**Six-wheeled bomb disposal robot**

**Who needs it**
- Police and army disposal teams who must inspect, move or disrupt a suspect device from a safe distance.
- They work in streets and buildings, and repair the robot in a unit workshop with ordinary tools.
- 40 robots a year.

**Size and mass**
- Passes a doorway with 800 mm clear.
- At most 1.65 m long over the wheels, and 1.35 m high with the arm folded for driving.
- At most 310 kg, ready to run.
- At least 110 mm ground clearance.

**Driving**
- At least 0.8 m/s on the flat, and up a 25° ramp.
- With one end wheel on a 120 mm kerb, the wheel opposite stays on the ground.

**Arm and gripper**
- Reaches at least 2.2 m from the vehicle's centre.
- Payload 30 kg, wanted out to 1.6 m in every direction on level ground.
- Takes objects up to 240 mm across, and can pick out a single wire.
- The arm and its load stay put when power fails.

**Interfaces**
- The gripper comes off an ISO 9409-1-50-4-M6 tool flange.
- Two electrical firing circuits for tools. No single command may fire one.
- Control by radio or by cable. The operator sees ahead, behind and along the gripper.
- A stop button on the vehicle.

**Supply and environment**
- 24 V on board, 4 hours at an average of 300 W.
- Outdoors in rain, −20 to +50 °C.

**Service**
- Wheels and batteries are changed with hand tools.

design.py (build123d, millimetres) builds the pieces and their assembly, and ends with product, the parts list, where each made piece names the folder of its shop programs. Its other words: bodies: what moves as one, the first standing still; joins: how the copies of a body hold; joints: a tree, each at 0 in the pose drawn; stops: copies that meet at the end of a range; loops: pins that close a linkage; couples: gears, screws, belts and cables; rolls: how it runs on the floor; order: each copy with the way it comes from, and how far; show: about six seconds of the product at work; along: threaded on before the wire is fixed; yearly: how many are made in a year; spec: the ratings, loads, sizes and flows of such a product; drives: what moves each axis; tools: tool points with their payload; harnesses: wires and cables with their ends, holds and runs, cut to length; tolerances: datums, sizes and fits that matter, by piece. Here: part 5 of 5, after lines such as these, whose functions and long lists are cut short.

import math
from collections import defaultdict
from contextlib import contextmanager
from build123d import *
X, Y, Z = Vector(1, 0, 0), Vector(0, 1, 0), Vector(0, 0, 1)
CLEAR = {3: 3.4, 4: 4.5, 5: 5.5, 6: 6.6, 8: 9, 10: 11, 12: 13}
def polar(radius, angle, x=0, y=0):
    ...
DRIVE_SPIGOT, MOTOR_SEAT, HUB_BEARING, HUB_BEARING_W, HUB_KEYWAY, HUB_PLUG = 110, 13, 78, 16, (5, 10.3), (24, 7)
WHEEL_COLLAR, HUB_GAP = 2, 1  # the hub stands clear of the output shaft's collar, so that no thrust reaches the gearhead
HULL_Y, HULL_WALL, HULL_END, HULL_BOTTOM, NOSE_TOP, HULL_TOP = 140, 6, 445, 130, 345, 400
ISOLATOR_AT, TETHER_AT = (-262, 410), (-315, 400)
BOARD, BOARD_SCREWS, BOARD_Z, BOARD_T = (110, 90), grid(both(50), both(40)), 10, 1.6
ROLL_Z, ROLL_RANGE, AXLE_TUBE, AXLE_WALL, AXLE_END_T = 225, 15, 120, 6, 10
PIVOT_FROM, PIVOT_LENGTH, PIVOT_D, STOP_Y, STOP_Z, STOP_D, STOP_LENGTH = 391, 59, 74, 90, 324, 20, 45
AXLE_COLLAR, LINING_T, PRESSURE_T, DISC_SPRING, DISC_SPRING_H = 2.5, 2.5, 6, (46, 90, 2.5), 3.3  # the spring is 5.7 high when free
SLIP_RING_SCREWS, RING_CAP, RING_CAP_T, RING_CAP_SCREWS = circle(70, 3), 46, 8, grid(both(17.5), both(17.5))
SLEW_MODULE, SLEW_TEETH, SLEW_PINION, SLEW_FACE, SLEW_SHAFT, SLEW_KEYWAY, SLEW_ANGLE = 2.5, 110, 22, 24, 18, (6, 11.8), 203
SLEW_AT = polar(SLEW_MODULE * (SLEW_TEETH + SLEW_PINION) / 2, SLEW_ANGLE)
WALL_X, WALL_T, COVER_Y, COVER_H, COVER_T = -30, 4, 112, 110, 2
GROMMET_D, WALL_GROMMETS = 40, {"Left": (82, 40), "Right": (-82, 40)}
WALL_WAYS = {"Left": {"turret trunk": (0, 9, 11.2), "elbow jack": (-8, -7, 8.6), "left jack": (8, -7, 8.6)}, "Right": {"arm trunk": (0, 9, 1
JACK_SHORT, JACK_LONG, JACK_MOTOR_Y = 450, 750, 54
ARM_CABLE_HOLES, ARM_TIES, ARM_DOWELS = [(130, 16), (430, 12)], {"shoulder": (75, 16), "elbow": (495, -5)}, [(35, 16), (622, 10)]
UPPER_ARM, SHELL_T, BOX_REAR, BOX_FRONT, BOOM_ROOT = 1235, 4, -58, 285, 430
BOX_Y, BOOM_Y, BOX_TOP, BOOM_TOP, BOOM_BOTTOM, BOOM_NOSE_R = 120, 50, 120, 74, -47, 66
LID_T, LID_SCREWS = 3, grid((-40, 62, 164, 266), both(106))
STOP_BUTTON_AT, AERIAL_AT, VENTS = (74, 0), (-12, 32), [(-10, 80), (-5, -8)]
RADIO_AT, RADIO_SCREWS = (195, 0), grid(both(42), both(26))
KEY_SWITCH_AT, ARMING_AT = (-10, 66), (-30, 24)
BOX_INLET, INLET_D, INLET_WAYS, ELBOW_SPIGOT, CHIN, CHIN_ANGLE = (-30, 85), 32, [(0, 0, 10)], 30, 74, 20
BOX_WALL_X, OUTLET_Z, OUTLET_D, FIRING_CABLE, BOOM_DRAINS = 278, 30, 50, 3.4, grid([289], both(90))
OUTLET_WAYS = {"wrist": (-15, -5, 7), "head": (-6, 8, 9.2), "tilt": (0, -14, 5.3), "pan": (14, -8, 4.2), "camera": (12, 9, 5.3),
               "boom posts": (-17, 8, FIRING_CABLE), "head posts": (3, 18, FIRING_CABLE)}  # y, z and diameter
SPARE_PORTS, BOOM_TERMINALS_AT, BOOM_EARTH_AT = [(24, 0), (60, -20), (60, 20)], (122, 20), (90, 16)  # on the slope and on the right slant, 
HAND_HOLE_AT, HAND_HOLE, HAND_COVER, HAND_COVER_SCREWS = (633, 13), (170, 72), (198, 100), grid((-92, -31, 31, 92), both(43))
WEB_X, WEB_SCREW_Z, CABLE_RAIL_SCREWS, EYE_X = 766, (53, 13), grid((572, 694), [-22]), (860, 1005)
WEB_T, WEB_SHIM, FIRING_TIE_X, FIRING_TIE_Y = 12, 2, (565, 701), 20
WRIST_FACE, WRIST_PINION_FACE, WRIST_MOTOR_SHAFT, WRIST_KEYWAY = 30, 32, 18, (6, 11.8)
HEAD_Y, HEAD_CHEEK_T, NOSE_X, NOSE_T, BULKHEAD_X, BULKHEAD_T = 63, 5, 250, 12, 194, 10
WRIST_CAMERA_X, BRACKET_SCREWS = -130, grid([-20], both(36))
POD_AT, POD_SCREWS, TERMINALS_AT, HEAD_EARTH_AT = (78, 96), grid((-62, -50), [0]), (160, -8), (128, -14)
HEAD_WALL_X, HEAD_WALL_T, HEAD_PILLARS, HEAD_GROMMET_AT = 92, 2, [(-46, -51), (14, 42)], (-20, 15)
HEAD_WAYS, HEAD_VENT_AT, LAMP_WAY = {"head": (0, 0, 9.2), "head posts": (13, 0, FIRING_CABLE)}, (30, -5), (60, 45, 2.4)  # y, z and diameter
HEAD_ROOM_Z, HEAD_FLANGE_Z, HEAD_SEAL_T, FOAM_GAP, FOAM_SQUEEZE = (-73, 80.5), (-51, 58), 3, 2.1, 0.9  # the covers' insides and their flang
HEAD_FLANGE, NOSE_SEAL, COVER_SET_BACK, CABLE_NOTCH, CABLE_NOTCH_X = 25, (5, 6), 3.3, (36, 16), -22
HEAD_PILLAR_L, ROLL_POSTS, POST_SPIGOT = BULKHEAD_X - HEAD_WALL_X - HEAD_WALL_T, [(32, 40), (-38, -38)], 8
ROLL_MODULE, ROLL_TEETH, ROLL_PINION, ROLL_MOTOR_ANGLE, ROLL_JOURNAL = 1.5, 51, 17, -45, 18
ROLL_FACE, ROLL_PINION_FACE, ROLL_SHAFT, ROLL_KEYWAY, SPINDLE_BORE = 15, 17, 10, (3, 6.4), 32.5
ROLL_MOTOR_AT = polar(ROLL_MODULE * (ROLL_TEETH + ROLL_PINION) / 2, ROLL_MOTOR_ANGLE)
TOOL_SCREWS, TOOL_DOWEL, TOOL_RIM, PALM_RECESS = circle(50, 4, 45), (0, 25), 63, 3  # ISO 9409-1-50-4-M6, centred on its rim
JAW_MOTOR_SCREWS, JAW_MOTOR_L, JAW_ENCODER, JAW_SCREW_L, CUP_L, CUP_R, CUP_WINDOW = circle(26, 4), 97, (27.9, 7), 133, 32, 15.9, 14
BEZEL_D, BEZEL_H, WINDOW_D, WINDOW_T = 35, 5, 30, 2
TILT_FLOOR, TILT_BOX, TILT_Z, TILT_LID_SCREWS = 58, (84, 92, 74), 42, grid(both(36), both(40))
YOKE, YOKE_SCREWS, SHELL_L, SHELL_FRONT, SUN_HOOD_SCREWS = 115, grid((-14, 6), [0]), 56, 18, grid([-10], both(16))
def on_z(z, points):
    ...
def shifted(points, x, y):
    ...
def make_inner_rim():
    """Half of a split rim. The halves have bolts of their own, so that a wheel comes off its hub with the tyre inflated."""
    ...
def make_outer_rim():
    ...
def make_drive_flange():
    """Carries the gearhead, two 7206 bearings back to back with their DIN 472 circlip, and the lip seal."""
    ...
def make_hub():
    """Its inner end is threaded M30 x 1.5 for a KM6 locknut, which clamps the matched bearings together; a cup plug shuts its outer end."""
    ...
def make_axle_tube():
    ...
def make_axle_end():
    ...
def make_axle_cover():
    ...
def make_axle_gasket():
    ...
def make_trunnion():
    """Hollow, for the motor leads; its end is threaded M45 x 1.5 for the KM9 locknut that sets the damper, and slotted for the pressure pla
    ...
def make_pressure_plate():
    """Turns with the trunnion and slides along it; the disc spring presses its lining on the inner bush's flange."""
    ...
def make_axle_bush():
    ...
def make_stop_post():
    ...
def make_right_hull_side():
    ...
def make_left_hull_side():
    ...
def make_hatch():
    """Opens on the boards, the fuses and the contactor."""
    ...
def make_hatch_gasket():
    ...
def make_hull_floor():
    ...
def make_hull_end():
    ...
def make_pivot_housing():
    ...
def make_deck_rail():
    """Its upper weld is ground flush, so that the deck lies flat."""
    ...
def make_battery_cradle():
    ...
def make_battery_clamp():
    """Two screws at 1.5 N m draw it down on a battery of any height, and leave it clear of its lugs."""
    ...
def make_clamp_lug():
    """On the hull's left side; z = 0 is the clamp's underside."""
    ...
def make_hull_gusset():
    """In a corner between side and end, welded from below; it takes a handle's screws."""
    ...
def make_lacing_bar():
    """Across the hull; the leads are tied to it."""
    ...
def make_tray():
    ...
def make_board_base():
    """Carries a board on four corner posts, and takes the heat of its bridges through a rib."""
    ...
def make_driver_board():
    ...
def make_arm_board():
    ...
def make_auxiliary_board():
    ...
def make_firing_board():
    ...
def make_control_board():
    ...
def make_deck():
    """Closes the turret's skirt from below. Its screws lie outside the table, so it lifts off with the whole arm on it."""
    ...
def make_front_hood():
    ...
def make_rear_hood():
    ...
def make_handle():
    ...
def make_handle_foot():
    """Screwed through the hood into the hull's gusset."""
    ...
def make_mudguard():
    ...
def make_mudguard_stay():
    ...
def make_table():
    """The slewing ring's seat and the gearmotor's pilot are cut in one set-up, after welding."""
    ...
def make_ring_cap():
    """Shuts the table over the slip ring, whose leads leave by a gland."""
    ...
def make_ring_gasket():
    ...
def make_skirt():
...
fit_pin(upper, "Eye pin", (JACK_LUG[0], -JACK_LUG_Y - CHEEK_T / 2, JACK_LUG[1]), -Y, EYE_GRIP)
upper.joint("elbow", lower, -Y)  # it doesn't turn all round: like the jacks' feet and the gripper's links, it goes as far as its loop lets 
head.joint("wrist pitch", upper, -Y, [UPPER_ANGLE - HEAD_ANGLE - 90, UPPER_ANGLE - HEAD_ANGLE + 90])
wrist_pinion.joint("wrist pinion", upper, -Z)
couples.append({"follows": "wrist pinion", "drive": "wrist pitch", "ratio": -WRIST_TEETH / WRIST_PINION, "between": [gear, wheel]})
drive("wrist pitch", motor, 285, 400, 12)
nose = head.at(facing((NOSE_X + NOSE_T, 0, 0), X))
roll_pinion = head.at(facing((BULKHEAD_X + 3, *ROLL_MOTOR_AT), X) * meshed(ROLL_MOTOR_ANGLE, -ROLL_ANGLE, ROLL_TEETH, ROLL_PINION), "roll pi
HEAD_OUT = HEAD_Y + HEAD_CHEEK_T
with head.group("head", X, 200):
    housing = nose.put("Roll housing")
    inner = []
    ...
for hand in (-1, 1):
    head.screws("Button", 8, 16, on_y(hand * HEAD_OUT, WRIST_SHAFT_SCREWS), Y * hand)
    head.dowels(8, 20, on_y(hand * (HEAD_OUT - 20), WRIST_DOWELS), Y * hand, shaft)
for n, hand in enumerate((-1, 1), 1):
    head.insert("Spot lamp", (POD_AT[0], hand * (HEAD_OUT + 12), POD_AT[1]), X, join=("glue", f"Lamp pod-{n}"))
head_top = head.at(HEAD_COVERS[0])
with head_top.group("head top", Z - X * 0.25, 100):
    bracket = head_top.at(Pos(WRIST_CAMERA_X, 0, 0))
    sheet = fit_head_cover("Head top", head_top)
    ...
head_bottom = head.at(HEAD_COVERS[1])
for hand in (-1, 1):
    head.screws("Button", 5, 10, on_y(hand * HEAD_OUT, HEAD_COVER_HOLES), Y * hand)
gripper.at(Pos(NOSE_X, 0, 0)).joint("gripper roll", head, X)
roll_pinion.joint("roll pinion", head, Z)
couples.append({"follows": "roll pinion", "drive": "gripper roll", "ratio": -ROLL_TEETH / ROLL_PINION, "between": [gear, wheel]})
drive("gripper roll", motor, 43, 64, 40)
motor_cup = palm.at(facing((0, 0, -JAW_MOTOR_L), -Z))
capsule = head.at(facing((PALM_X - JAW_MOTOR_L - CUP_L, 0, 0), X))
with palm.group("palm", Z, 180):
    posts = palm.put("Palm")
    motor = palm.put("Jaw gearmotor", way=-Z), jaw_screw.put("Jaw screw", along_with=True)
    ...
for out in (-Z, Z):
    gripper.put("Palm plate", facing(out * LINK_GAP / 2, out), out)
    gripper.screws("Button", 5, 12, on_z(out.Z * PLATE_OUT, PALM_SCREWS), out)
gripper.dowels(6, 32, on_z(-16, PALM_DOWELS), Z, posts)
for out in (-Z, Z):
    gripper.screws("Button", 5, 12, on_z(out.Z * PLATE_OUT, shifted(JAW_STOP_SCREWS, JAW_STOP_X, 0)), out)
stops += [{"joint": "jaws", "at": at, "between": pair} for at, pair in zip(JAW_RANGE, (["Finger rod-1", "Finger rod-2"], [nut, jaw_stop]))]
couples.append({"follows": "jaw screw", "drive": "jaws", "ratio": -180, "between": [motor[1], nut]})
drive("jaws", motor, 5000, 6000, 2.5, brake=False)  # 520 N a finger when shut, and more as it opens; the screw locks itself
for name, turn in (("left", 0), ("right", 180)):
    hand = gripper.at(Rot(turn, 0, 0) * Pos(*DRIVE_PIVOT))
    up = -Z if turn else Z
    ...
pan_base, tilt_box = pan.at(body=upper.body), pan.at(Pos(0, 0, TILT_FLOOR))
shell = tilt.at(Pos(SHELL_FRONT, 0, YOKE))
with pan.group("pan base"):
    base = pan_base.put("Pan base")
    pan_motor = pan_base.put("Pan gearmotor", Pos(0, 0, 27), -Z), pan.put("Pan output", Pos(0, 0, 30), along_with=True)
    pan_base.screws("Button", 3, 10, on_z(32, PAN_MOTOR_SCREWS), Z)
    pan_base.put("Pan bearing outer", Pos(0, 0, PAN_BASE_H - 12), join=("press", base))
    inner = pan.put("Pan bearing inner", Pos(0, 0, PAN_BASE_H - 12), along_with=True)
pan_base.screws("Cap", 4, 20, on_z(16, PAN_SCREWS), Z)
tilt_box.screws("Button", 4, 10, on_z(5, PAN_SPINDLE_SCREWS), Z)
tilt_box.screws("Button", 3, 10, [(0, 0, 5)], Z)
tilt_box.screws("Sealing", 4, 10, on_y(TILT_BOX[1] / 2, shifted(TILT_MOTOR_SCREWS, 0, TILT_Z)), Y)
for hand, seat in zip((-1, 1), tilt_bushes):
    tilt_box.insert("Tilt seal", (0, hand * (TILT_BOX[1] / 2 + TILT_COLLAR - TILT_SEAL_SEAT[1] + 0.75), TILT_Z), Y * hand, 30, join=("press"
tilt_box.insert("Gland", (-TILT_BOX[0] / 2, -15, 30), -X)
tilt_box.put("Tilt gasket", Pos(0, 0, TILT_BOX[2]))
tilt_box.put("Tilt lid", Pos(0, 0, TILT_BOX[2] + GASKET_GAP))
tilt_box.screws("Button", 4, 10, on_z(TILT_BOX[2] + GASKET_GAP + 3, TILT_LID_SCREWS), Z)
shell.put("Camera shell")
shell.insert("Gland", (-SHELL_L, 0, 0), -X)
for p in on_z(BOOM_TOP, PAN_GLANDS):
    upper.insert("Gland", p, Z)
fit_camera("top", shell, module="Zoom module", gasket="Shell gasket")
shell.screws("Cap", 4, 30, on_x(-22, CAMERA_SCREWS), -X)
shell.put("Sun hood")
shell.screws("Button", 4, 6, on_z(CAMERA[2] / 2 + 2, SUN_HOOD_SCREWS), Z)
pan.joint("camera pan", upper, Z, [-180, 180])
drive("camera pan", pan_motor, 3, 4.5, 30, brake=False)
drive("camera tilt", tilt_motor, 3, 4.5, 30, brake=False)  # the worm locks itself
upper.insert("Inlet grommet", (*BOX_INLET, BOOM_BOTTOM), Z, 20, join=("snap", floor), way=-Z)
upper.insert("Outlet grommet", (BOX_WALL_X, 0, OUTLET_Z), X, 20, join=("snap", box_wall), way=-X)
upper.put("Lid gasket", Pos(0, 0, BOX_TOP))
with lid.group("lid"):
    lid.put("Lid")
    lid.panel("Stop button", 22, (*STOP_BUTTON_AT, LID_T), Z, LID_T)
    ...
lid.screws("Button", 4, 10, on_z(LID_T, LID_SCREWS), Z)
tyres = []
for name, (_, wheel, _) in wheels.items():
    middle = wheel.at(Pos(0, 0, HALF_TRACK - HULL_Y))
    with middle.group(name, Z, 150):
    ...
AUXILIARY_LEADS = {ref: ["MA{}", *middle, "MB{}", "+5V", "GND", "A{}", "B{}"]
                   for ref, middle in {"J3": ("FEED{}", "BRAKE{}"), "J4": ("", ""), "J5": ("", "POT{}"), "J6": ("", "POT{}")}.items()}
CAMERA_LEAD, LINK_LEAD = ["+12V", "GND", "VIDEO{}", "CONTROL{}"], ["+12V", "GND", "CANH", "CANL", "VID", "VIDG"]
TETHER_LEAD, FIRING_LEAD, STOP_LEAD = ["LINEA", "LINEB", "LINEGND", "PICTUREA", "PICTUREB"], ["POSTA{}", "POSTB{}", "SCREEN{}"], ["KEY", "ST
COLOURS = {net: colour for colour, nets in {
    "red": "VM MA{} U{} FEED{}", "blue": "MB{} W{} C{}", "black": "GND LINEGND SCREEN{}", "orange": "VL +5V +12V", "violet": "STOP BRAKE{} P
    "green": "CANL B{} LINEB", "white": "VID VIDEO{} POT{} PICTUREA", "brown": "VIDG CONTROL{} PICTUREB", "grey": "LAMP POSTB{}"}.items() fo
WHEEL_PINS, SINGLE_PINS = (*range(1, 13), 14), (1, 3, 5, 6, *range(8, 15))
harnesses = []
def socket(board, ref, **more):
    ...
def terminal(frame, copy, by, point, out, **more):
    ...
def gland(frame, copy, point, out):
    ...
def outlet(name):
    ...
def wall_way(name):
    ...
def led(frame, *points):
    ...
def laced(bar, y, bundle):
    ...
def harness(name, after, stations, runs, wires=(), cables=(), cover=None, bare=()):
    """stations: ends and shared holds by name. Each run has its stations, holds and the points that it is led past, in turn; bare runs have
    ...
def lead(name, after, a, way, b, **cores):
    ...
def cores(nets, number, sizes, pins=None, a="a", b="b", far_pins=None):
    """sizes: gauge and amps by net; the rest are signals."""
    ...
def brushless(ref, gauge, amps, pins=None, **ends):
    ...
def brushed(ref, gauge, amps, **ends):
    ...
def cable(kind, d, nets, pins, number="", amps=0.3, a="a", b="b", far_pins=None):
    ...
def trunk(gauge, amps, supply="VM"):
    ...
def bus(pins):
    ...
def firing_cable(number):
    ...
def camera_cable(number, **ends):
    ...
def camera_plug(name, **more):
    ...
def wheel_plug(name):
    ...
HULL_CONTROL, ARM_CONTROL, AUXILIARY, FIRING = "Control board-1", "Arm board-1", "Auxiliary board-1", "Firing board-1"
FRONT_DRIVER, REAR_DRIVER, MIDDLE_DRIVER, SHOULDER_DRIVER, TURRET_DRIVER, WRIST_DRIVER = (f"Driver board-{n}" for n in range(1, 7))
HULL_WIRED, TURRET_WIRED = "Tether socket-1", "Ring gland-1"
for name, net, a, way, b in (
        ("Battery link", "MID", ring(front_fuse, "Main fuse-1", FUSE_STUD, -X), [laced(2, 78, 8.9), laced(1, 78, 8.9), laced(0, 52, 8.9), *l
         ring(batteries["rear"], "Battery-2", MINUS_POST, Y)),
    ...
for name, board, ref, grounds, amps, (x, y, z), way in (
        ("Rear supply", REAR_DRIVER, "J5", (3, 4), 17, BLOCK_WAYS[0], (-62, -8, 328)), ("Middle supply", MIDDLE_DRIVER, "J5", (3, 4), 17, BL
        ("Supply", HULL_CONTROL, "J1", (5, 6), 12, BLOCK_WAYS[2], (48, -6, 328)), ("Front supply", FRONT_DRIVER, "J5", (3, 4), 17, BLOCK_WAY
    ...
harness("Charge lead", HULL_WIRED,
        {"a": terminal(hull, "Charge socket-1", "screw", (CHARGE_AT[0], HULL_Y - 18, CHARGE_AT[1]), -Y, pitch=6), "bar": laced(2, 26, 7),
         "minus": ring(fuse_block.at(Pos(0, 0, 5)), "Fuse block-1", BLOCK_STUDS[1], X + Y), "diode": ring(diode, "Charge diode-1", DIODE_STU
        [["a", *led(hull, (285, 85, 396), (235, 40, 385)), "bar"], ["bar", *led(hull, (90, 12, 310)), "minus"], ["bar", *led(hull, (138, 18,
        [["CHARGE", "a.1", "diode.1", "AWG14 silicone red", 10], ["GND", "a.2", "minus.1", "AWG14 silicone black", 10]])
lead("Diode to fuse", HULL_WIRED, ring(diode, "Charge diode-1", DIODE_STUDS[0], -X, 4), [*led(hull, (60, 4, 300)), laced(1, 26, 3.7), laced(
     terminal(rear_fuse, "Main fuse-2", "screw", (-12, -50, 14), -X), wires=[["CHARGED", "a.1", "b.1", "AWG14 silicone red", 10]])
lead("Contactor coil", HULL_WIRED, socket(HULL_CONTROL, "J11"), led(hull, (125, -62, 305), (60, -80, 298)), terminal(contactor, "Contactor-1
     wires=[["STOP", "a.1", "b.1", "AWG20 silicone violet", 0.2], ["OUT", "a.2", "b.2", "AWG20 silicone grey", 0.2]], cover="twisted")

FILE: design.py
# Hull; the end wheels' leads pass beside the batteries, and leave them free to come out
for n, (name, frame) in enumerate(hull_ends.items(), 1):
    for ref, hand, start in (("J3", -1, [(90, 25, 322), (150, -70, 318), (160, -115, 306)]), ("J4", 1, [(130, 70, 322), (155, 118, 308)])):
        wheel = f"{name} {'left' if frame.way(Y * hand)[1] > 0 else 'right'} wheel"
        way = [*led(frame, *start), f"{name} inner {hand}", f"{name} outer {hand}", *led(frame, (342, 95 * hand, 262), (336, 35 * hand, 228), (375, 8 * hand, ROLL_Z)),
               *led(axles[name], (-58, 8 * hand, 2), (-42, 12 * hand, 30), (-20, 20 * hand, 47))]
        lead(f"{wheel} lead".capitalize(), WHEELS_WIRED, socket(f"Driver board-{n}", ref), way, wheel_plug(wheel), **brushless(ref, 18, 8.5, WHEEL_PINS, far_pins=WHEEL_PINS))
    way = [*led(hull, (110, -25, 330)), laced(2, 0, 3.8)] if name == "front" else [*led(hull, (85, 10, 340)), laced(1, 52, 3.8), laced(0, 13, 3.8)]
    lead(f"{name} camera lead".capitalize(), HULL_WIRED, socket(HULL_CONTROL, f"J{4 + n}"), [*way, f"{name} camera"], camera_plug(name), cables=camera_cable(n))
for ref, wheel, way in (("J3", "middle right wheel", [(-122, 25, 320), (-108, -8, 280), (-95, -14, 225)]), ("J4", "middle left wheel", [(-76, 30, 316), (-80, 8, 280), (-78, 14, 225)])):
    lead(f"{wheel} lead".capitalize(), HULL_WIRED, socket(MIDDLE_DRIVER, ref), led(hull, *way), wheel_plug(wheel), **brushless(ref, 18, 8.5, WHEEL_PINS, far_pins=WHEEL_PINS))
for name, a, way, b in (("Rear trunk", (HULL_CONTROL, "J2"), [*led(hull, (50, -85, 325)), laced(1, -78, 3)], (REAR_DRIVER, "J1")),
                        ("Middle trunk", (REAR_DRIVER, "J2"), led(hull, (-148, -75, 310), (-148, 75, 310)), (MIDDLE_DRIVER, "J1")),
                        ("Front trunk", (MIDDLE_DRIVER, "J2"), [laced(1, 104, 3)], (FRONT_DRIVER, "J1"))):
    lead(name, HULL_WIRED, socket(*a), way, socket(*b), **bus((4, 5, 10, 11)))
lead("Deck trunk", "@deck", socket(HULL_CONTROL, "J3"), led(hull, (85, -90, 335), (25, -25, 335)), terminal(deck, "Slip ring-1", "lead", (0, 0, -30), -Z), **trunk(16, 7, "VM1>VM"))
lead("Tether lead", HULL_WIRED, socket(HULL_CONTROL, "J7"), [*led(hull, (105, -48, 335)), laced(1, -58, 5.5), laced(0, -78, 5.5), *led(hull, (-280, -76, 394))],
     terminal(hull, "Tether socket-1", "lead", (TETHER_AT[0], 18 - HULL_Y, TETHER_AT[1]), Y), cables=cable("6x0.25 screened twisted-pair robot cable", 5.5, TETHER_LEAD, range(1, 6), amps=0.05))

# Turret
lead("Turret trunk", TURRET_WIRED, socket(TURRET_DRIVER, "J2", fitted_in_place=True),
     [*led(turret, (-160, 76, 85), (-95, 80, 75)), wall_way("turret trunk"), *led(turret, (12, 70, 68), (8, 25, 88)), gland(turret, "Ring gland-1", (0, 0, RING_CAP_T + 6), Z)],
     terminal(deck, "Slip ring rotor-1", "lead", (0, 0, 48), Z), **trunk(16, 7))
lead("Shoulder trunk", TURRET_WIRED, socket(TURRET_DRIVER, "J1"), led(turret, (-165, 15, 85)), socket(SHOULDER_DRIVER, "J1"), **trunk(16, 7))
lead("Turret motor lead", TURRET_WIRED, socket(TURRET_DRIVER, "J3"), [], terminal(turret, "Slew gearmotor-1", "lead", (*polar(41, 70, *SLEW_AT), 85), X.rotate(Axis.Z, 70)),
     **brushless("J3", 18, 5.5, SINGLE_PINS))
for name, board, ref, way in (("elbow jack", TURRET_DRIVER, "J4", [(-105, 66, 62)]), ("left jack", SHOULDER_DRIVER, "J3", [(-90, 45, 28), (-72, 80, 26)]),
                              ("right jack", SHOULDER_DRIVER, "J4", [(-92, -48, 30), (-72, -78, 30)])):
    end = terminal(*jacks[name][:2], "lead", (28, JACK_MOTOR_Y + 8, 0), -X)
    lead(f"{name} lead".capitalize(), "Foot pin-3", socket(board, ref), [*led(turret, *way), wall_way(name), name, *led(turret, (150, end["at"][1], 14), (185, end["at"][1], 48))], end,
         **brushless(ref, 18, 6.7))

# Up the left lower arm, twisting along the shoulder's axis, and with a loop at the elbow
(low, z), (high, _) = ARM_CABLE_HOLES
inlet = {"by": "Inlet grommet-1", "at": upper.point(*BOX_INLET, BOOM_BOTTOM + SHELL_T / 2), "along": upper.way(Z), "after": "Inlet grommet-1"}
lead("Arm trunk", "Elbow shaft-1", socket(SHOULDER_DRIVER, "J2"),
     [*led(turret, (-92, -48, 84), (-75, -78, 58)), wall_way("arm trunk"), *led(turret, (10, -65, 48), (-8, -28, 45)), "wall", *led(turret, (-4, 60, 46), (0, 105, 52)), "shoulder",
      *led(lower, (low, -154, z), (low + 60, -175, z), (high - 60, -175, z), (high, -154, z - 4)), "elbow",
      *led(upper, (40, 120, -85), (-20, 92, -80)), inlet, "box", *led(upper, (-10, 65, 95), (35, -60, 70))], socket(ARM_CONTROL, "J2"), **trunk(18, 4.5, "VM>VM1"))

# Elbow box
lead("Wrist trunk", "Elbow shaft-1", socket(ARM_CONTROL, "J4"), led(upper, (141, -46, 40)), socket(WRIST_DRIVER, "J1"), **trunk(18, 2.5, "VM3>VM"))
lead("Auxiliary trunk", "Elbow shaft-1", socket(ARM_CONTROL, "J3"), led(upper, (105, -66, 45), (205, 0, 45)), socket(AUXILIARY, "J1"), **trunk(18, 2, "VM2>VM"))
lead("Firing trunk", "Elbow shaft-1", socket(WRIST_DRIVER, "J2"), led(upper, (205, 0, 15), (135, 8, 15)), socket(FIRING, "J1"), **bus((4, 5, 9, 10, 11)))
for name, after, ref, nets, way, b in (("Key switch lead", "Elbow shaft-1", "J8", ("VL", "KEY"), led(upper, (50, -20, 40)), terminal(upper, "Key switch-1", "screw", (BOX_REAR + 30, *KEY_SWITCH_AT), X, pitch=8)),
                                       ("Stop button lead", "Lid gasket-1", "J9", STOP_LEAD, led(upper, (92, 30, 25)), terminal(lid, "Stop button-1", "screw", (*STOP_BUTTON_AT, LID_T - 40), -Z, pitch=4))):
    lead(name, after, socket(ARM_CONTROL, ref), way, b, wires=[[net, f"a.{pin}", f"b.{pin}", "AWG22 silicone violet", 1] for pin, net in enumerate(nets, 1)], cover="twisted")
lead("Arming lead", "Elbow shaft-1", socket(FIRING, "J4"), led(upper, (25, -5, 18)), terminal(upper, "Arming socket-1", "solder", (BOX_REAR + 10, *ARMING_AT), X, pitch=4),
     wires=[[net, f"a.{pin}", f"b.{pin}", "AWG22 silicone violet", 0.2] for pin, net in enumerate(("STOP", "PLUGGED"), 1)], cover="twisted")
radio = lid.at(Pos(RADIO_AT[0] - 50, 0, -13))
lead("Radio lead", "Lid gasket-1", socket(ARM_CONTROL, "J7"), led(upper, (115, 40, 35), (105, 10, 90)), terminal(radio, "Radio-1", "JST XH 6", (0, -15, 0), -X, row=[0, 1, 0]),
     wires=[[net, f"a.{pin}", f"b.{pin}", f"AWG24 silicone {COLOURS[net]}", 0.5] for pin, net in enumerate(LINK_LEAD, 1)], cover="twisted")
lead("Aerial lead", "Radio-1", terminal(radio, "Radio-1", "SMA", (0, 24, 0), -X), led(lid, (60, 30, -35), (10, 32, -55)), terminal(lid, "Aerial-1", "SMA", (*AERIAL_AT, LID_T - 18), -Z),
     cables=[{"kind": "coax RG316", "d": 2.5, "from": "a", "to": "b", "amps": 0.1}])

# Along the boom and over the wrist; the head's harness unplugs behind the hand cover
WRIST_TIE, BOOM_TIE, HEAD_TIE = ({"tie": "Cable rail-1", "at": upper.point(x, -26, z), "along": upper.way(X)} for x, z in ((615, -31.5), (590, -11.1), (676, -11.1)))
lead("Wrist motor lead", "Wrist gearmotor-1", socket(WRIST_DRIVER, "J4"), [*led(upper, (232, -45, 25)), outlet("wrist"), *led(upper, (440, -28, -28)), WRIST_TIE, *led(upper, (WEB_X, -12, -15))],
     terminal(wrist_motor, "Wrist gearmotor-1", "lead", (-220, 27, 0), -X), **brushless("J4", 18, 7.5, SINGLE_PINS))
lead("Boom posts lead", "Tool terminals-1", socket(FIRING, "J3"), [*led(upper, (75, 68, 40), (200, -15, 55)), outlet("boom posts")],
     terminal(slant, "Tool terminals-1", "solder", (*BOOM_TERMINALS_AT, -16), -Z, pitch=4), cables=firing_cable(2))
lamp_ends = {f"lamp {n}": terminal(head, f"Spot lamp-{n}", "solder", (POD_AT[0] - 18, hand * (HEAD_OUT + 12), POD_AT[1]), -X, pitch=2) for n, hand in ((1, -1), (2, 1))}


def to_lamp(hand):
    """Through the head's seal, and bonded flat to the cheek where the boom swings past."""
    seal = {"by": "Head seal-1", "at": head.point(HEAD_WALL_X + HEAD_WALL_T + HEAD_SEAL_T / 2, hand * LAMP_WAY[0], LAMP_WAY[1]), "along": head.way(X)}
    dab = {"by": "glue", "on": f"{'Left' if hand > 0 else 'Right'} head cheek-1", "at": head.point(62, hand * (HEAD_Y - 1.5), 66), "along": head.way(Z - X), "after": "Spot lamp-2"}
    return [seal, dab] + led(head, (POD_AT[0] + POD_WIRE_X, hand * (HEAD_OUT + 3), POD_AT[1]))


def head_way(name):
    (y, z), = shifted([HEAD_WAYS[name]], *HEAD_GROMMET_AT)
    return {"by": "Head grommet-1", "at": head.point(HEAD_WALL_X + HEAD_WALL_T / 2, y, z), "along": head.way(X)}


def firing_plug(out, other):
    return terminal(upper, "Boom floor-1", "M8 3", (HAND_HOLE_AT[0], FIRING_TIE_Y, BOOM_FLOOR + 6.5), out, mates=other)

def head_plug(out, other):
    return terminal(upper, "Cable rail-1", "Micro-Fit 2x11", (HAND_HOLE_AT[0], -26, -11.1), out, row=upper.way(Y), mates=f"{other} harness.plug")


head_wires = (brushed("J3", 22, 2.3, a="roll", b="motor") + brushed("J4", 22, 2.3, a="jaws", b="ring")
              + [wire for n in (1, 2) for wire in cores(["+12V", "LAMP"] * 2, "", {"+12V": (26, 0.1), "LAMP": (26, 0.1)}, (2 * n - 1, 2 * n), "lamps", f"lamp {n}")])
VIDEO_PINS = range(19, 23)
NOTCH = {"by": "Notch grommet-1", "at": head_top.point(WRIST_CAMERA_X + CABLE_NOTCH_X, 0, 0), "along": head_top.way(Z), "after": "@head top"}
# One turn round the wrist shaft, which opens as the head rises and closes as it falls
WRIST_LOOP = led(upper, *[(UPPER_ARM + x, -36 + 3 * k, z) for k, r in enumerate((38, 34, 31, 28, 27, 29)) for x, z in [polar(r, 45 - 60 * k)]])
harness("Boom harness", "@head",
        {"roll": socket(AUXILIARY, "J3"), "jaws": socket(AUXILIARY, "J4"), "video": socket(ARM_CONTROL, "J6"), "lamps": socket(ARM_CONTROL, "J10"),
         "root": outlet("head"), "plug": head_plug(-X, "Head")},
        [["roll", *led(upper, (236, 40, 30)), "root"], ["jaws", *led(upper, (215, 40, 32)), "root"], ["video", *led(upper, (130, -8, 55)), "root"],
         ["lamps", *led(upper, (140, -20, 45)), "root"], ["root", BOOM_TIE, "plug"]],
        [[net, a, f"plug.{pin}", *size] for pin, (net, a, _, *size) in enumerate(head_wires, 1)], camera_cable(2, a="video", b="plug", far_pins=VIDEO_PINS), "braid")
harness("Head harness", "@head",
        {"plug": head_plug(X, "Boom"), "wrist": {**ties["wrist"], "after": "Elbow shaft-1"},
         "wall": head_way("head"), "camera": camera_plug("wrist", exit=head_top.way(-Z)), **lamp_ends,
         "motor": terminal(head, "Roll gearmotor-1", "lead", (115, ROLL_MOTOR_AT[0], ROLL_MOTOR_AT[1] + 21), Z), "ring": terminal(capsule, "Capsule-1", "Micro-Fit 2x3", (0, 0, -34), -Z)},
        [["plug", HEAD_TIE, *led(upper, (WEB_X, -10, 15), (930, -22, 55), (1120, -34, 61)), "wrist", *WRIST_LOOP, "wall"]],
        [[net, f"plug.{pin}", b, *size] for pin, (net, _, b, *size) in enumerate(head_wires, 1)], camera_cable(2, a="camera", b="plug", far_pins=VIDEO_PINS), "braid",
        bare=[["wall", *led(head, (128, -5, 22), (125, 25, 15)), "motor"], ["wall", "ring"],
              ["wall", *led(head, (135, -22, 30), (112, -3, 52)), NOTCH, "camera"], ["wall", *led(head, (120, -34, 18), (118, -55, 40)), *to_lamp(-1), "lamp 1"],
              ["wall", *led(head, (138, -8, 20), (128, 48, 32)), *to_lamp(1), "lamp 2"]])
# The head's firing cable has its own grommet ways, ties, sealed plug and turn round the wrist shaft
FIRING_LOOP = led(upper, *[(UPPER_ARM + x, -12, z) for k, r in enumerate((44, 38, 33, 30, 29, 31)) for x, z in [polar(r, 45 - 60 * k)]])
lead("Firing lead", "@head", socket(FIRING, "J2"), [*led(upper, (125, 68, 40), (215, 10, 58)), outlet("head posts"), "firing 1"], firing_plug(-X, "Head posts lead.a"), cables=firing_cable(1))
lead("Head posts lead", "@head", firing_plug(X, "Firing lead.b"),
     ["firing 2", *led(upper, (WEB_X, 12, -15), (930, 8, 45), (1120, -10, 62)), "firing 3", *FIRING_LOOP, head_way("head posts"), *led(head, (145, -18, 0))],
     terminal(head, "Tool terminals-2", "solder", (TERMINALS_AT[0], 16 - HEAD_OUT, TERMINALS_AT[1]), Y, pitch=4), cables=firing_cable(1))
lead("Jaw motor lead", "Jaw gearmotor-1", terminal(capsule, "Capsule rotor-1", "lead", (0, 0, 5), Z), led(motor_cup, *[(*polar(9, 90 * k), 21 - 2 * k) for k in range(5)]),
     terminal(motor_cup, "Jaw gearmotor-1", "solder", (0, 0, JAW_ENCODER[1]), Z, pitch=2),
     wires=[[net, f"a.{pin}", *rest] for pin, (net, _, *rest) in enumerate(brushed("J4", 22, 2.3), 1)])

# Pan-tilt camera, with two free loops behind it
lead("Pan motor lead", "@pan base", socket(AUXILIARY, "J5"), [*led(upper, (205, 45, 20)), outlet("pan"), *led(upper, (440, 20, -30), (600, 15, -10))],
     terminal(pan_base, "Pan gearmotor-1", "lead", (0, 0, -39), -Z), wires=brushed("J5", 26, 0.4), cover="braid")
right_gland, left_gland = (gland(upper, f"Gland-{n}", p, Z) for n, p in enumerate(on_z(BOOM_TOP, PAN_GLANDS), 3))
lead("Tilt motor lead", "Gland-4", socket(AUXILIARY, "J6", fitted_in_place=True),
     [*led(upper, (185, 40, 30)), outlet("tilt"), *led(upper, (420, -10, 0)), right_gland, *led(upper, (455, -30, 200), (480, -60, 255), (510, -40, 190)), gland(tilt_box, "Gland-1", (-TILT_BOX[0] / 2, -15, 30), -X)],
     terminal(tilt_box, "Tilt gearmotor-1", "lead", (3, -15, TILT_Z - 19), -X), cables=cable("7x0.25 robot cable", 5.2, AUXILIARY_LEADS["J6"], (1, *range(3, 9)), 4, far_pins=range(1, 8)))
lead("Top camera lead", "Gland-4", socket(ARM_CONTROL, "J5", fitted_in_place=True),
     [*led(upper, (120, 10, 55)), outlet("camera"), *led(upper, (420, 20, 0)), left_gland, *led(upper, (440, 20, 230), (480, 10, 320)),
      {**gland(shell, "Gland-2", (-SHELL_L, 0, 0), -X), "after": "@top camera"}], terminal(*cameras["top"], "JST XH 4", (ZOOM_BACK, 0, 0), -X),
     cables=cable("4x0.25 screened robot cable", 5.2, CAMERA_LEAD, range(1, 5), 1))


def copies(name, piece):
    return [place * piece for place in places[name]]


if __name__ == "__main__":
    assembly = Compound(children=[
        *copies("Hull floor", make_hull_floor()),  # Hull floor
        *copies("Battery cradle", make_battery_cradle()),  # Battery cradle
        *copies("Right hull side", make_right_hull_side()),  # Right hull side
        *copies("Left hull side", make_left_hull_side()),  # Left hull side
        *copies("Deck rail", make_deck_rail()),  # Deck rail
        *copies("Hull end", make_hull_end()),  # Hull end
        *copies("Pivot housing", make_pivot_housing()),  # Pivot housing
        *copies("Stop post", make_stop_post()),  # Stop post
        *copies("Hull gusset", make_hull_gusset()),  # Hull gusset
        *copies("Axle bush", make_axle_bush()),  # Axle bush
        *copies("Stop sleeve", make_ring(19, 25, 35)),  # Stop sleeve
        *copies("Axle tube", make_axle_tube()),  # Axle tube
        *copies("Axle end", make_axle_end()),  # Axle end
        *copies("Trunnion", make_trunnion()),  # Trunnion
        *copies("Friction lining", make_ring(50.5, PIVOT_D, LINING_T)),  # Friction lining
        *copies("Pressure plate", make_pressure_plate()),  # Pressure plate
        *copies("Disc spring", make_disc_spring()),  # Disc spring
        *copies("Locknut", make_locknut(45, 65, 10)),  # Locknut
        *copies("Drive flange", make_drive_flange()),  # Drive flange
        *copies("Hub bearing outer", make_ring(40.1, 62, HUB_BEARING_W)),  # Hub bearing outer
        *copies("Hub bearing inner", make_ring(30, 40, HUB_BEARING_W)),  # Hub bearing inner
        *copies("Bore circlip", make_clip(55, 65, 2, 8)),  # Bore circlip
        *copies("Hub seal", make_ring(40, 62.2, 7)),  # Hub seal
        *copies("Hub", make_hub()),  # Hub
        *copies("Hub locknut", make_locknut(30, 45, 7)),  # Hub locknut
        *copies("Hub plug", make_hub_plug()),  # Hub plug
        *copies("Wheel gearmotor", make_wheel_gearmotor()),  # Wheel gearmotor
        *copies("Wheel output", make_output_shaft(16, 74, 5, 8, WHEEL_COLLAR)),  # Wheel output
        *copies("Mudguard stay", make_mudguard_stay()),  # Mudguard stay
        *copies("Tray", make_tray()),  # Tray
        *copies("Clinch nut M3", make_clinch_nut(3, 6.3, 1.5)),  # Clinch nut M3
        *copies("Clinch nut M5", make_clinch_nut(5, 8.7, 2)),  # Clinch nut M5
        *copies("Board base", make_board_base()),  # Board base
        *copies("Thermal pad", make_thermal_pad()),  # Thermal pad
        *copies("Driver board", make_driver_board()),  # Driver board
        *copies("Board spacer", make_ring(CLEAR[3], 7, BOARD_Z)),  # Board spacer
        *copies("Control board", make_control_board()),  # Control board
        *copies("Contactor", make_contactor()),  # Contactor
        *copies("Fuse block", make_fuse_block()),  # Fuse block
        *copies("Charge diode", make_charge_diode()),  # Charge diode
        *copies("Logic fuse", make_logic_fuse()),  # Logic fuse
        *copies("Terminal nut", make_terminal_nut()),  # Terminal nut
        *copies("Main fuse", make_main_fuse()),  # Main fuse
        *copies("Battery", make_battery()),  # Battery
        *copies("Battery clamp", make_battery_clamp()),  # Battery clamp
        *copies("Clamp lug", make_clamp_lug()),  # Clamp lug
        *copies("Battery pad", make_battery_pad()),  # Battery pad
        *copies("Tie mount", make_tie_mount()),  # Tie mount
        *copies("Lacing bar", make_lacing_bar()),  # Lacing bar
        *copies("Breather", make_breather()),  # Breather
        *copies("Charge socket", make_panel_socket()),  # Charge socket
        *copies("Socket cap", make_socket_cap()),  # Socket cap
        *copies("Louvre", make_louvre()),  # Louvre
        *copies("Panel nut M16", make_panel_nut(16)),  # Panel nut M16
        *copies("Isolator", make_isolator()),  # Isolator
        *copies("Isolator key", make_isolator_key()),  # Isolator key
        *copies("Panel nut M22", make_panel_nut(22)),  # Panel nut M22
        *copies("Tether socket", make_panel_socket()),  # Tether socket
        *copies("Deck", make_deck()),  # Deck
        *copies("Slewing ring outer", make_slewing_ring_outer()),  # Slewing ring outer
        *copies("Slewing ring inner", make_slewing_ring_inner()),  # Slewing ring inner
        *copies("Slip ring", make_slip_ring()),  # Slip ring
        *copies("Slip ring rotor", make_slip_ring_rotor()),  # Slip ring rotor
        *copies("Hatch gasket", make_hatch_gasket()),  # Hatch gasket
        *copies("Hatch", make_hatch()),  # Hatch
        *copies("Axle gasket", make_axle_gasket()),  # Axle gasket
        *copies("Axle cover", make_axle_cover()),  # Axle cover
        *copies("Mudguard", make_mudguard()),  # Mudguard
        *copies("Table", make_table()),  # Table
        *copies("Skirt", make_skirt()),  # Skirt
        *copies("Turret wall", make_turret_wall()),  # Turret wall
        *copies("Foot lug", make_foot_lug()),  # Foot lug
        *copies("Inner cheek", make_inner_cheek()),  # Inner cheek
        *copies("Outer cheek", make_outer_cheek()),  # Outer cheek
        *copies("Slew gearmotor", make_slew_gearmotor()),  # Slew gearmotor
        *copies("Slew output", make_output_shaft(SLEW_SHAFT, 36, 6, 3, 1)),  # Slew output
        *copies("Slew pinion", make_slew_pinion()),  # Slew pinion
        *copies("Ring gasket", make_ring_gasket()),  # Ring gasket
        *copies("Ring cap", make_ring_cap()),  # Ring cap
        *copies("Ring gland", make_ring_gland()),  # Ring gland
        *copies("Left wall grommet", make_grommet(GROMMET_D, WALL_WAYS["Left"].values())),  # Left wall grommet
        *copies("Right wall grommet", make_grommet(GROMMET_D, WALL_WAYS["Right"].values())),  # Right wall grommet
        *copies("Cover gasket", make_cover_gasket()),  # Cover gasket
        *copies("Wall seal", make_wall_seal()),  # Wall seal
        *copies("Pillar", make_pillar(COVER_H)),  # Pillar
        *copies("Turret cover", make_turret_cover()),  # Turret cover
        *copies("Cover back", make_cover_back()),  # Cover back
        *copies("Right vent side", make_right_vent_side()),  # Right vent side
        *copies("Left vent side", make_left_vent_side()),  # Left vent side
        *copies("Vent cover", make_vent_cover()),  # Vent cover
        *copies("Front hood", make_front_hood()),  # Front hood
        *copies("Camera housing", make_camera_housing()),  # Camera housing
        *copies("Camera module", make_camera_module()),  # Camera module
        *copies("Lamp lens", make_lamp_lens()),  # Lamp lens
        *copies("Camera window", make_ring(0, WINDOW_D, WINDOW_T)),  # Camera window
        *copies("Camera gasket", make_camera_gasket()),  # Camera gasket
        *copies("Handle foot", make_handle_foot()),  # Handle foot
        *copies("Handle", make_handle()),  # Handle
        *copies("Rear hood", make_rear_hood()),  # Rear hood
        *copies("Rear camera housing", make_camera_housing()),  # Rear camera housing
        *copies("Right lower arm", make_right_lower_arm()),  # Right lower arm
        *copies("Arm plate", make_arm_plate()),  # Arm plate
        *copies("Shoulder bush", make_shoulder_bush()),  # Shoulder bush
        *copies("Shoulder pin", make_shoulder_pin()),  # Shoulder pin
        *copies("Pin keeper", make_pin_keeper()),  # Pin keeper
        *copies("Pivot cap", make_pivot_cap()),  # Pivot cap
        *copies("Left lower arm", make_left_lower_arm()),  # Left lower arm
        *copies("Jack", make_jack()),  # Jack
        *copies("Jack rod", make_jack_rod()),  # Jack rod
        *copies("Foot pin", make_foot_pin()),  # Foot pin
        *copies("Jack clip", make_clip(12, 23, 1.3, 10.4)),  # Jack clip
        *copies("Boom floor", make_boom_floor()),  # Boom floor
        *copies("Jack lug", make_jack_lug()),  # Jack lug
        *copies("Right boom side", make_right_boom_side()),  # Right boom side
        *copies("Left boom side", make_left_boom_side()),  # Left boom side
        *copies("Box back", make_box_back()),  # Box back
        *copies("Box wall", make_box_wall()),  # Box wall
        *copies("Boom top", make_boom_top()),  # Boom top
        *copies("Wrist boss", make_wrist_boss()),  # Wrist boss
        *copies("Lashing eye", make_lashing_eye()),  # Lashing eye
        *copies("Clinch nut M6", make_clinch_nut(6, 11, 4)),  # Clinch nut M6
        *copies("Cable rail", make_cable_rail()),  # Cable rail
        *copies("Boom web", make_boom_web()),  # Boom web
        *copies("Web shim", make_web_shim()),  # Web shim
        *copies("Wrist gearmotor", make_wrist_gearmotor()),  # Wrist gearmotor
        *copies("Wrist output", make_output_shaft(WRIST_MOTOR_SHAFT, 36, 6, 4, 3)),  # Wrist output
        *copies("Wrist pinion", make_wrist_pinion()),  # Wrist pinion
        *copies("Pinion cap", make_pinion_cap()),  # Pinion cap
        *copies("Wrist bush", make_wrist_bush()),  # Wrist bush
        *copies("Right elbow cheek", make_right_elbow_cheek()),  # Right elbow cheek
        *copies("Elbow bush", make_elbow_bush()),  # Elbow bush
        *copies("Left elbow cheek", make_left_elbow_cheek()),  # Left elbow cheek
        *copies("Wrist wheel", make_wrist_wheel()),  # Wrist wheel
        *copies("Wrist shaft", make_wrist_shaft()),  # Wrist shaft
        *copies("Wrist pin", make_dowel(10.06, 60)),  # Wrist pin
        *copies("Gear guard", make_gear_guard()),  # Gear guard
        *copies("Guard wall", make_guard_wall()),  # Guard wall

        *copies("Guard ridge", make_guard_ridge()),  # Guard ridge
        *copies("Arm board", make_arm_board()),  # Arm board
        *copies("Auxiliary board", make_auxiliary_board()),  # Auxiliary board
        *copies("Firing board", make_firing_board()),  # Firing board
        *copies("Blanking plug", make_breather()),  # Blanking plug
        *copies("Key switch", make_key_switch()),  # Key switch
        *copies("Arming socket", make_arming_socket()),  # Arming socket
        *copies("Arming plug", make_arming_plug()),  # Arming plug
        *copies("Rating plate", make_rating_plate()),  # Rating plate
        *copies("Elbow shaft", make_elbow_shaft()),  # Elbow shaft
        *copies("Eye pin", make_eye_pin()),  # Eye pin
        *copies("Roll housing", make_roll_housing()),  # Roll housing
        *copies("Roll bearing outer", make_ring(50.1, 58, 7)),  # Roll bearing outer
        *copies("Roll bearing inner", make_ring(45, 50, 7)),  # Roll bearing inner
        *copies("Roll seal", make_ring(50, 65.2, 8)),  # Roll seal
        *copies("Nose plate", make_nose_plate()),  # Nose plate
        *copies("Pinion bush", make_ring(ROLL_JOURNAL, 20.06, 10)),  # Pinion bush
        *copies("Roll post", make_roll_post()),  # Roll post
        *copies("Roll spindle", make_roll_spindle()),  # Roll spindle
        *copies("Roll spacer", make_roll_spacer()),  # Roll spacer
        *copies("Roll key", make_roll_key()),  # Roll key
        *copies("Roll gear", make_roll_gear()),  # Roll gear
        *copies("Bulkhead", make_bulkhead()),  # Bulkhead
        *copies("Roll gearmotor", make_roll_gearmotor()),  # Roll gearmotor
        *copies("Roll output", make_output_shaft(ROLL_SHAFT, 50, 3, 26, 2)),  # Roll output
        *copies("Roll pinion", make_roll_pinion()),  # Roll pinion
        *copies("Head pillar", make_pillar(HEAD_PILLAR_L)),  # Head pillar
        *copies("Head wall", make_head_wall()),  # Head wall
        *copies("Head seal", make_head_seal()),  # Head seal
        *copies("Vent patch", make_ring(0, 13, 0.4)),  # Vent patch
        *copies("Nose seal", make_nose_seal()),  # Nose seal
        *copies("Head grommet", make_grommet(GROMMET_D, HEAD_WAYS.values(), HEAD_WALL_T)),  # Head grommet
        *copies("Capsule", make_capsule()),  # Capsule
        *copies("Capsule rotor", make_capsule_rotor()),  # Capsule rotor
        *copies("Right head cheek", make_right_head_cheek()),  # Right head cheek
        *copies("Tool terminals", make_tool_terminals()),  # Tool terminals
        *copies("Lamp pod", make_lamp_pod()),  # Lamp pod
        *copies("Dowel 6x16", make_dowel(6.01, 16)),  # Dowel 6x16
        *copies("Left head cheek", make_left_head_cheek()),  # Left head cheek
        *copies("Dowel 8x20", make_dowel(8.01, 20)),  # Dowel 8x20
        *copies("Spot lamp", make_spot_lamp()),  # Spot lamp
        *copies("Head top", make_head_top()),  # Head top
        *copies("Flange gasket", make_flange_gasket()),  # Flange gasket
        *copies("Notch grommet", make_notch_grommet()),  # Notch grommet
        *copies("Camera bracket", make_camera_bracket()),  # Camera bracket
        *copies("Head bottom", make_head_bottom()),  # Head bottom
        *copies("Palm", make_palm()),  # Palm
        *copies("Jaw gearmotor", make_jaw_gearmotor()),  # Jaw gearmotor
        *copies("Jaw screw", make_jaw_screw()),  # Jaw screw
        *copies("Jaw nut", make_jaw_nut()),  # Jaw nut
        *copies("Lead nut", make_lead_nut()),  # Lead nut
        *copies("Jaw stop", make_jaw_stop()),  # Jaw stop
        *copies("Motor cup", make_motor_cup()),  # Motor cup
        *copies("Palm plate", make_palm_plate()),  # Palm plate
        *copies("Dowel 6x32", make_dowel(6.01, 32)),  # Dowel 6x32
        *copies("Drive link", make_drive_link()),  # Drive link
        *copies("Guide link", make_guide_link()),  # Guide link
        *copies("Finger rod", make_finger_rod()),  # Finger rod
        *copies("Finger plate", make_finger_plate()),  # Finger plate
        *copies("Rod clamp", make_rod_clamp()),  # Rod clamp
        *copies("Grip pad", make_grip_pad()),  # Grip pad
        *copies("Finger pin", make_finger_pin()),  # Finger pin
        *copies("Finger clip", make_clip(9, 18.5, 1.1, 7.6)),  # Finger clip
        *copies("Pan base", make_pan_base()),  # Pan base
        *copies("Pan gearmotor", make_pan_gearmotor()),  # Pan gearmotor
        *copies("Pan output", make_pan_output()),  # Pan output
        *copies("Pan bearing outer", make_ring(32.1, 47, 12)),  # Pan bearing outer
        *copies("Pan bearing inner", make_ring(25, 32, 12)),  # Pan bearing inner
        *copies("Pan spindle", make_pan_spindle()),  # Pan spindle
        *copies("Tilt housing", make_tilt_housing()),  # Tilt housing
        *copies("Tilt bush", make_tilt_bush()),  # Tilt bush
        *copies("Tilt gearmotor", make_tilt_gearmotor()),  # Tilt gearmotor
        *copies("Tilt output", make_tilt_output()),  # Tilt output
        *copies("Tilt shaft", make_tilt_shaft()),  # Tilt shaft
        *copies("Tilt seal", make_tilt_seal()),  # Tilt seal
        *copies("Tilt gasket", make_tilt_gasket()),  # Tilt gasket
        *copies("Gland", make_gland()),  # Gland
        *copies("Tilt lid", make_tilt_lid()),  # Tilt lid
        *copies("Right yoke arm", make_right_yoke_arm()),  # Right yoke arm
        *copies("Left yoke arm", make_left_yoke_arm()),  # Left yoke arm
        *copies("Camera shell", make_camera_shell()),  # Camera shell
        *copies("Shell gasket", make_shell_gasket()),  # Shell gasket
        *copies("Zoom module", make_zoom_module()),  # Zoom module
        *copies("Sun hood", make_sun_hood()),  # Sun hood
        *copies("Hand cover", make_hand_cover()),  # Hand cover
        *copies("Hand gasket", make_hand_gasket()),  # Hand gasket
        *copies("Inlet grommet", make_grommet(INLET_D, INLET_WAYS)),  # Inlet grommet
        *copies("Outlet grommet", make_grommet(OUTLET_D, OUTLET_WAYS.values())),  # Outlet grommet
        *copies("Lid gasket", make_lid_gasket()),  # Lid gasket
        *copies("Lid", make_lid()),  # Lid
        *copies("Stop button", make_stop_button()),  # Stop button
        *copies("Aerial", make_aerial()),  # Aerial
        *copies("Radio", make_radio()),  # Radio
        *copies("Outer rim", make_outer_rim()),  # Outer rim
        *copies("Valve", make_valve()),  # Valve
        *copies("Tyre", make_tyre()),  # Tyre
        *copies("Rim seal", make_rim_seal()),  # Rim seal
        *copies("Inner rim", make_inner_rim()),  # Inner rim
        *copies("Rim nut", make_rim_nut()),  # Rim nut
        *copies("Button screw M8x16", make_screw("Button", 8, 16)),  # Button screw M8x16
        *copies("Cap screw M5x16", make_screw("Cap", 5, 16)),  # Cap screw M5x16
        *copies("Cap screw M6x20", make_screw("Cap", 6, 20)),  # Cap screw M6x20
        *copies("Cap screw M6x16", make_screw("Cap", 6, 16)),  # Cap screw M6x16
        *copies("Button screw M6x16", make_screw("Button", 6, 16)),  # Button screw M6x16
        *copies("Cap screw M3x16", make_screw("Cap", 3, 16)),  # Cap screw M3x16
        *copies("Button screw M5x10", make_screw("Button", 5, 10)),  # Button screw M5x10
        *copies("Button screw M5x12", make_screw("Button", 5, 12)),  # Button screw M5x12
        *copies("Cap screw M8x25", make_screw("Cap", 8, 25)),  # Cap screw M8x25
        *copies("Button screw M8x20", make_screw("Button", 8, 20)),  # Button screw M8x20
        *copies("Set screw M5x6", make_screw("Set", 5, 6)),  # Set screw M5x6
        *copies("Button screw M3x10", make_screw("Button", 3, 10)),  # Button screw M3x10
        *copies("Button screw M4x10", make_screw("Button", 4, 10)),  # Button screw M4x10
        *copies("Countersunk screw M8x20", make_screw("Countersunk", 8, 20)),  # Countersunk screw M8x20
        *copies("Button screw M6x30", make_screw("Button", 6, 30)),  # Button screw M6x30
        *copies("Button screw M4x6", make_screw("Button", 4, 6)),  # Button screw M4x6
        *copies("Set screw M8x20", make_screw("Set", 8, 20)),  # Set screw M8x20
        *copies("Cap screw M5x20", make_screw("Cap", 5, 20)),  # Cap screw M5x20
        *copies("Cap screw M4x16", make_screw("Cap", 4, 16)),  # Cap screw M4x16
        *copies("Set screw M4x4", make_screw("Set", 4, 4)),  # Set screw M4x4
        *copies("Cap screw M4x30", make_screw("Cap", 4, 30)),  # Cap screw M4x30
        *copies("Button screw M5x16", make_screw("Button", 5, 16)),  # Button screw M5x16
        *copies("Hexagon screw M6x18", make_screw("Hexagon", 6, 18)),  # Hexagon screw M6x18
        *copies("Hexagon screw M6x20", make_screw("Hexagon", 6, 20)),  # Hexagon screw M6x20
        *copies("Button screw M6x8", make_screw("Button", 6, 8)),  # Button screw M6x8
        *copies("Button screw M8x14", make_screw("Button", 8, 14)),  # Button screw M8x14
        *copies("Cap screw M4x20", make_screw("Cap", 4, 20)),  # Cap screw M4x20
        *copies("Set screw M6x20", make_screw("Set", 6, 20)),  # Set screw M6x20
        *copies("Hexagon screw M12x20", make_screw("Hexagon", 12, 20)),  # Hexagon screw M12x20
        *copies("Button screw M6x25", make_screw("Button", 6, 25)),  # Button screw M6x25
        *copies("Sealing screw M3x10", make_screw("Sealing", 3, 10)),  # Sealing screw M3x10
        *copies("Sealing screw M4x10", make_screw("Sealing", 4, 10)),  # Sealing screw M4x10
        *copies("Set screw M4x5", make_screw("Set", 4, 5)),  # Set screw M4x5
    ])

product = {
    "name": "Six-wheeled bomb disposal robot",
    "yearly": 40,
    "pieces": pieces,
    "bodies": dict(bodies),
    "joins": joins,
    "joints": joints,
    "stops": stops,
    "loops": loops,
    "couples": couples,
    "drives": drives,
    # Both rods share the load. With the axles' dampers the robot tips at an arm moment of 1570 N m straight ahead with 30 kg, and empty at 910 N m at 30 degrees and 750 N m further round.
    # From the joints' potentiometers, the jacks' currents and the inclinometer the controller works that moment out, with what the slope adds, and holds it to two thirds:
    # 1000, 600 and 500 N m, or 30 kg at 1.85, 1.4 and 1.3 m. Above 500 N m, or 200 N m sideways, it drives at 0.2 m/s at most.
    # At full reach 30 kg would leave a margin of only about 1.1, even straight ahead and standing braked on level ground, so the same limits hold there
    "tools": [{"on": "Finger rod-1", "at": gripper.point(640, 77, 0), "payload_kg": 30}],
    "rolls": {"along": [1, 0, 0], "wheels": tyres},
    "harnesses": harnesses,
    "order": benches[0],
    # Dowel holes and the horns' pin holes are reamed through both pieces once these are screwed together, and the elbow bushes are bored in their cheeks on the boom;
    # each of these cuts stands in the piece's own program
    "tolerances": {"together": [["Palm", "Palm plate"], ["Right lower arm", "Arm plate"], ["Left lower arm", "Arm plate"],
                                *[[f"{hand} head cheek", other] for hand in ("Right", "Left") for other in ("Nose plate", "Wrist shaft")]],
                   **{name: {"features": [{"at": [4, y, z], "d": POST_SPIGOT, "position": 0.03} for y, z in ROLL_POSTS]} for name in ("Bulkhead", "Nose plate")},
                   "Palm": {"features": [{"at": [0, 0, -PALM_RECESS / 2], "d": TOOL_RIM, "size": "H7"}]}},
    "show": [
        {"move": {"roll": 500, "shoulder": 8, "elbow jack": 15, "camera pan": 40, "jaws": 20}, "seconds": 1.5},
        {"move": {"shoulder": 60, "elbow jack": 30, "wrist pitch": 15, "camera pan": 0, "camera tilt": -15}, "seconds": 1.5},
        {"move": {"jaws": -12}, "seconds": 0.7},
        {"move": {"shoulder": 15, "elbow jack": 140, "wrist pitch": 10, "gripper roll": 90}, "seconds": 1.5},
        {"move": {"turret": 70, "wrist pitch": 40, "camera tilt": 20}, "seconds": 1.5},
    ],
    "spec": {"grams": 275000, "size": [None, 725, 1195], "volts": 24, "watts": 300, "run_hours": 4, "use": "vehicle, outdoor", "celsius": [-20, 50]},
}
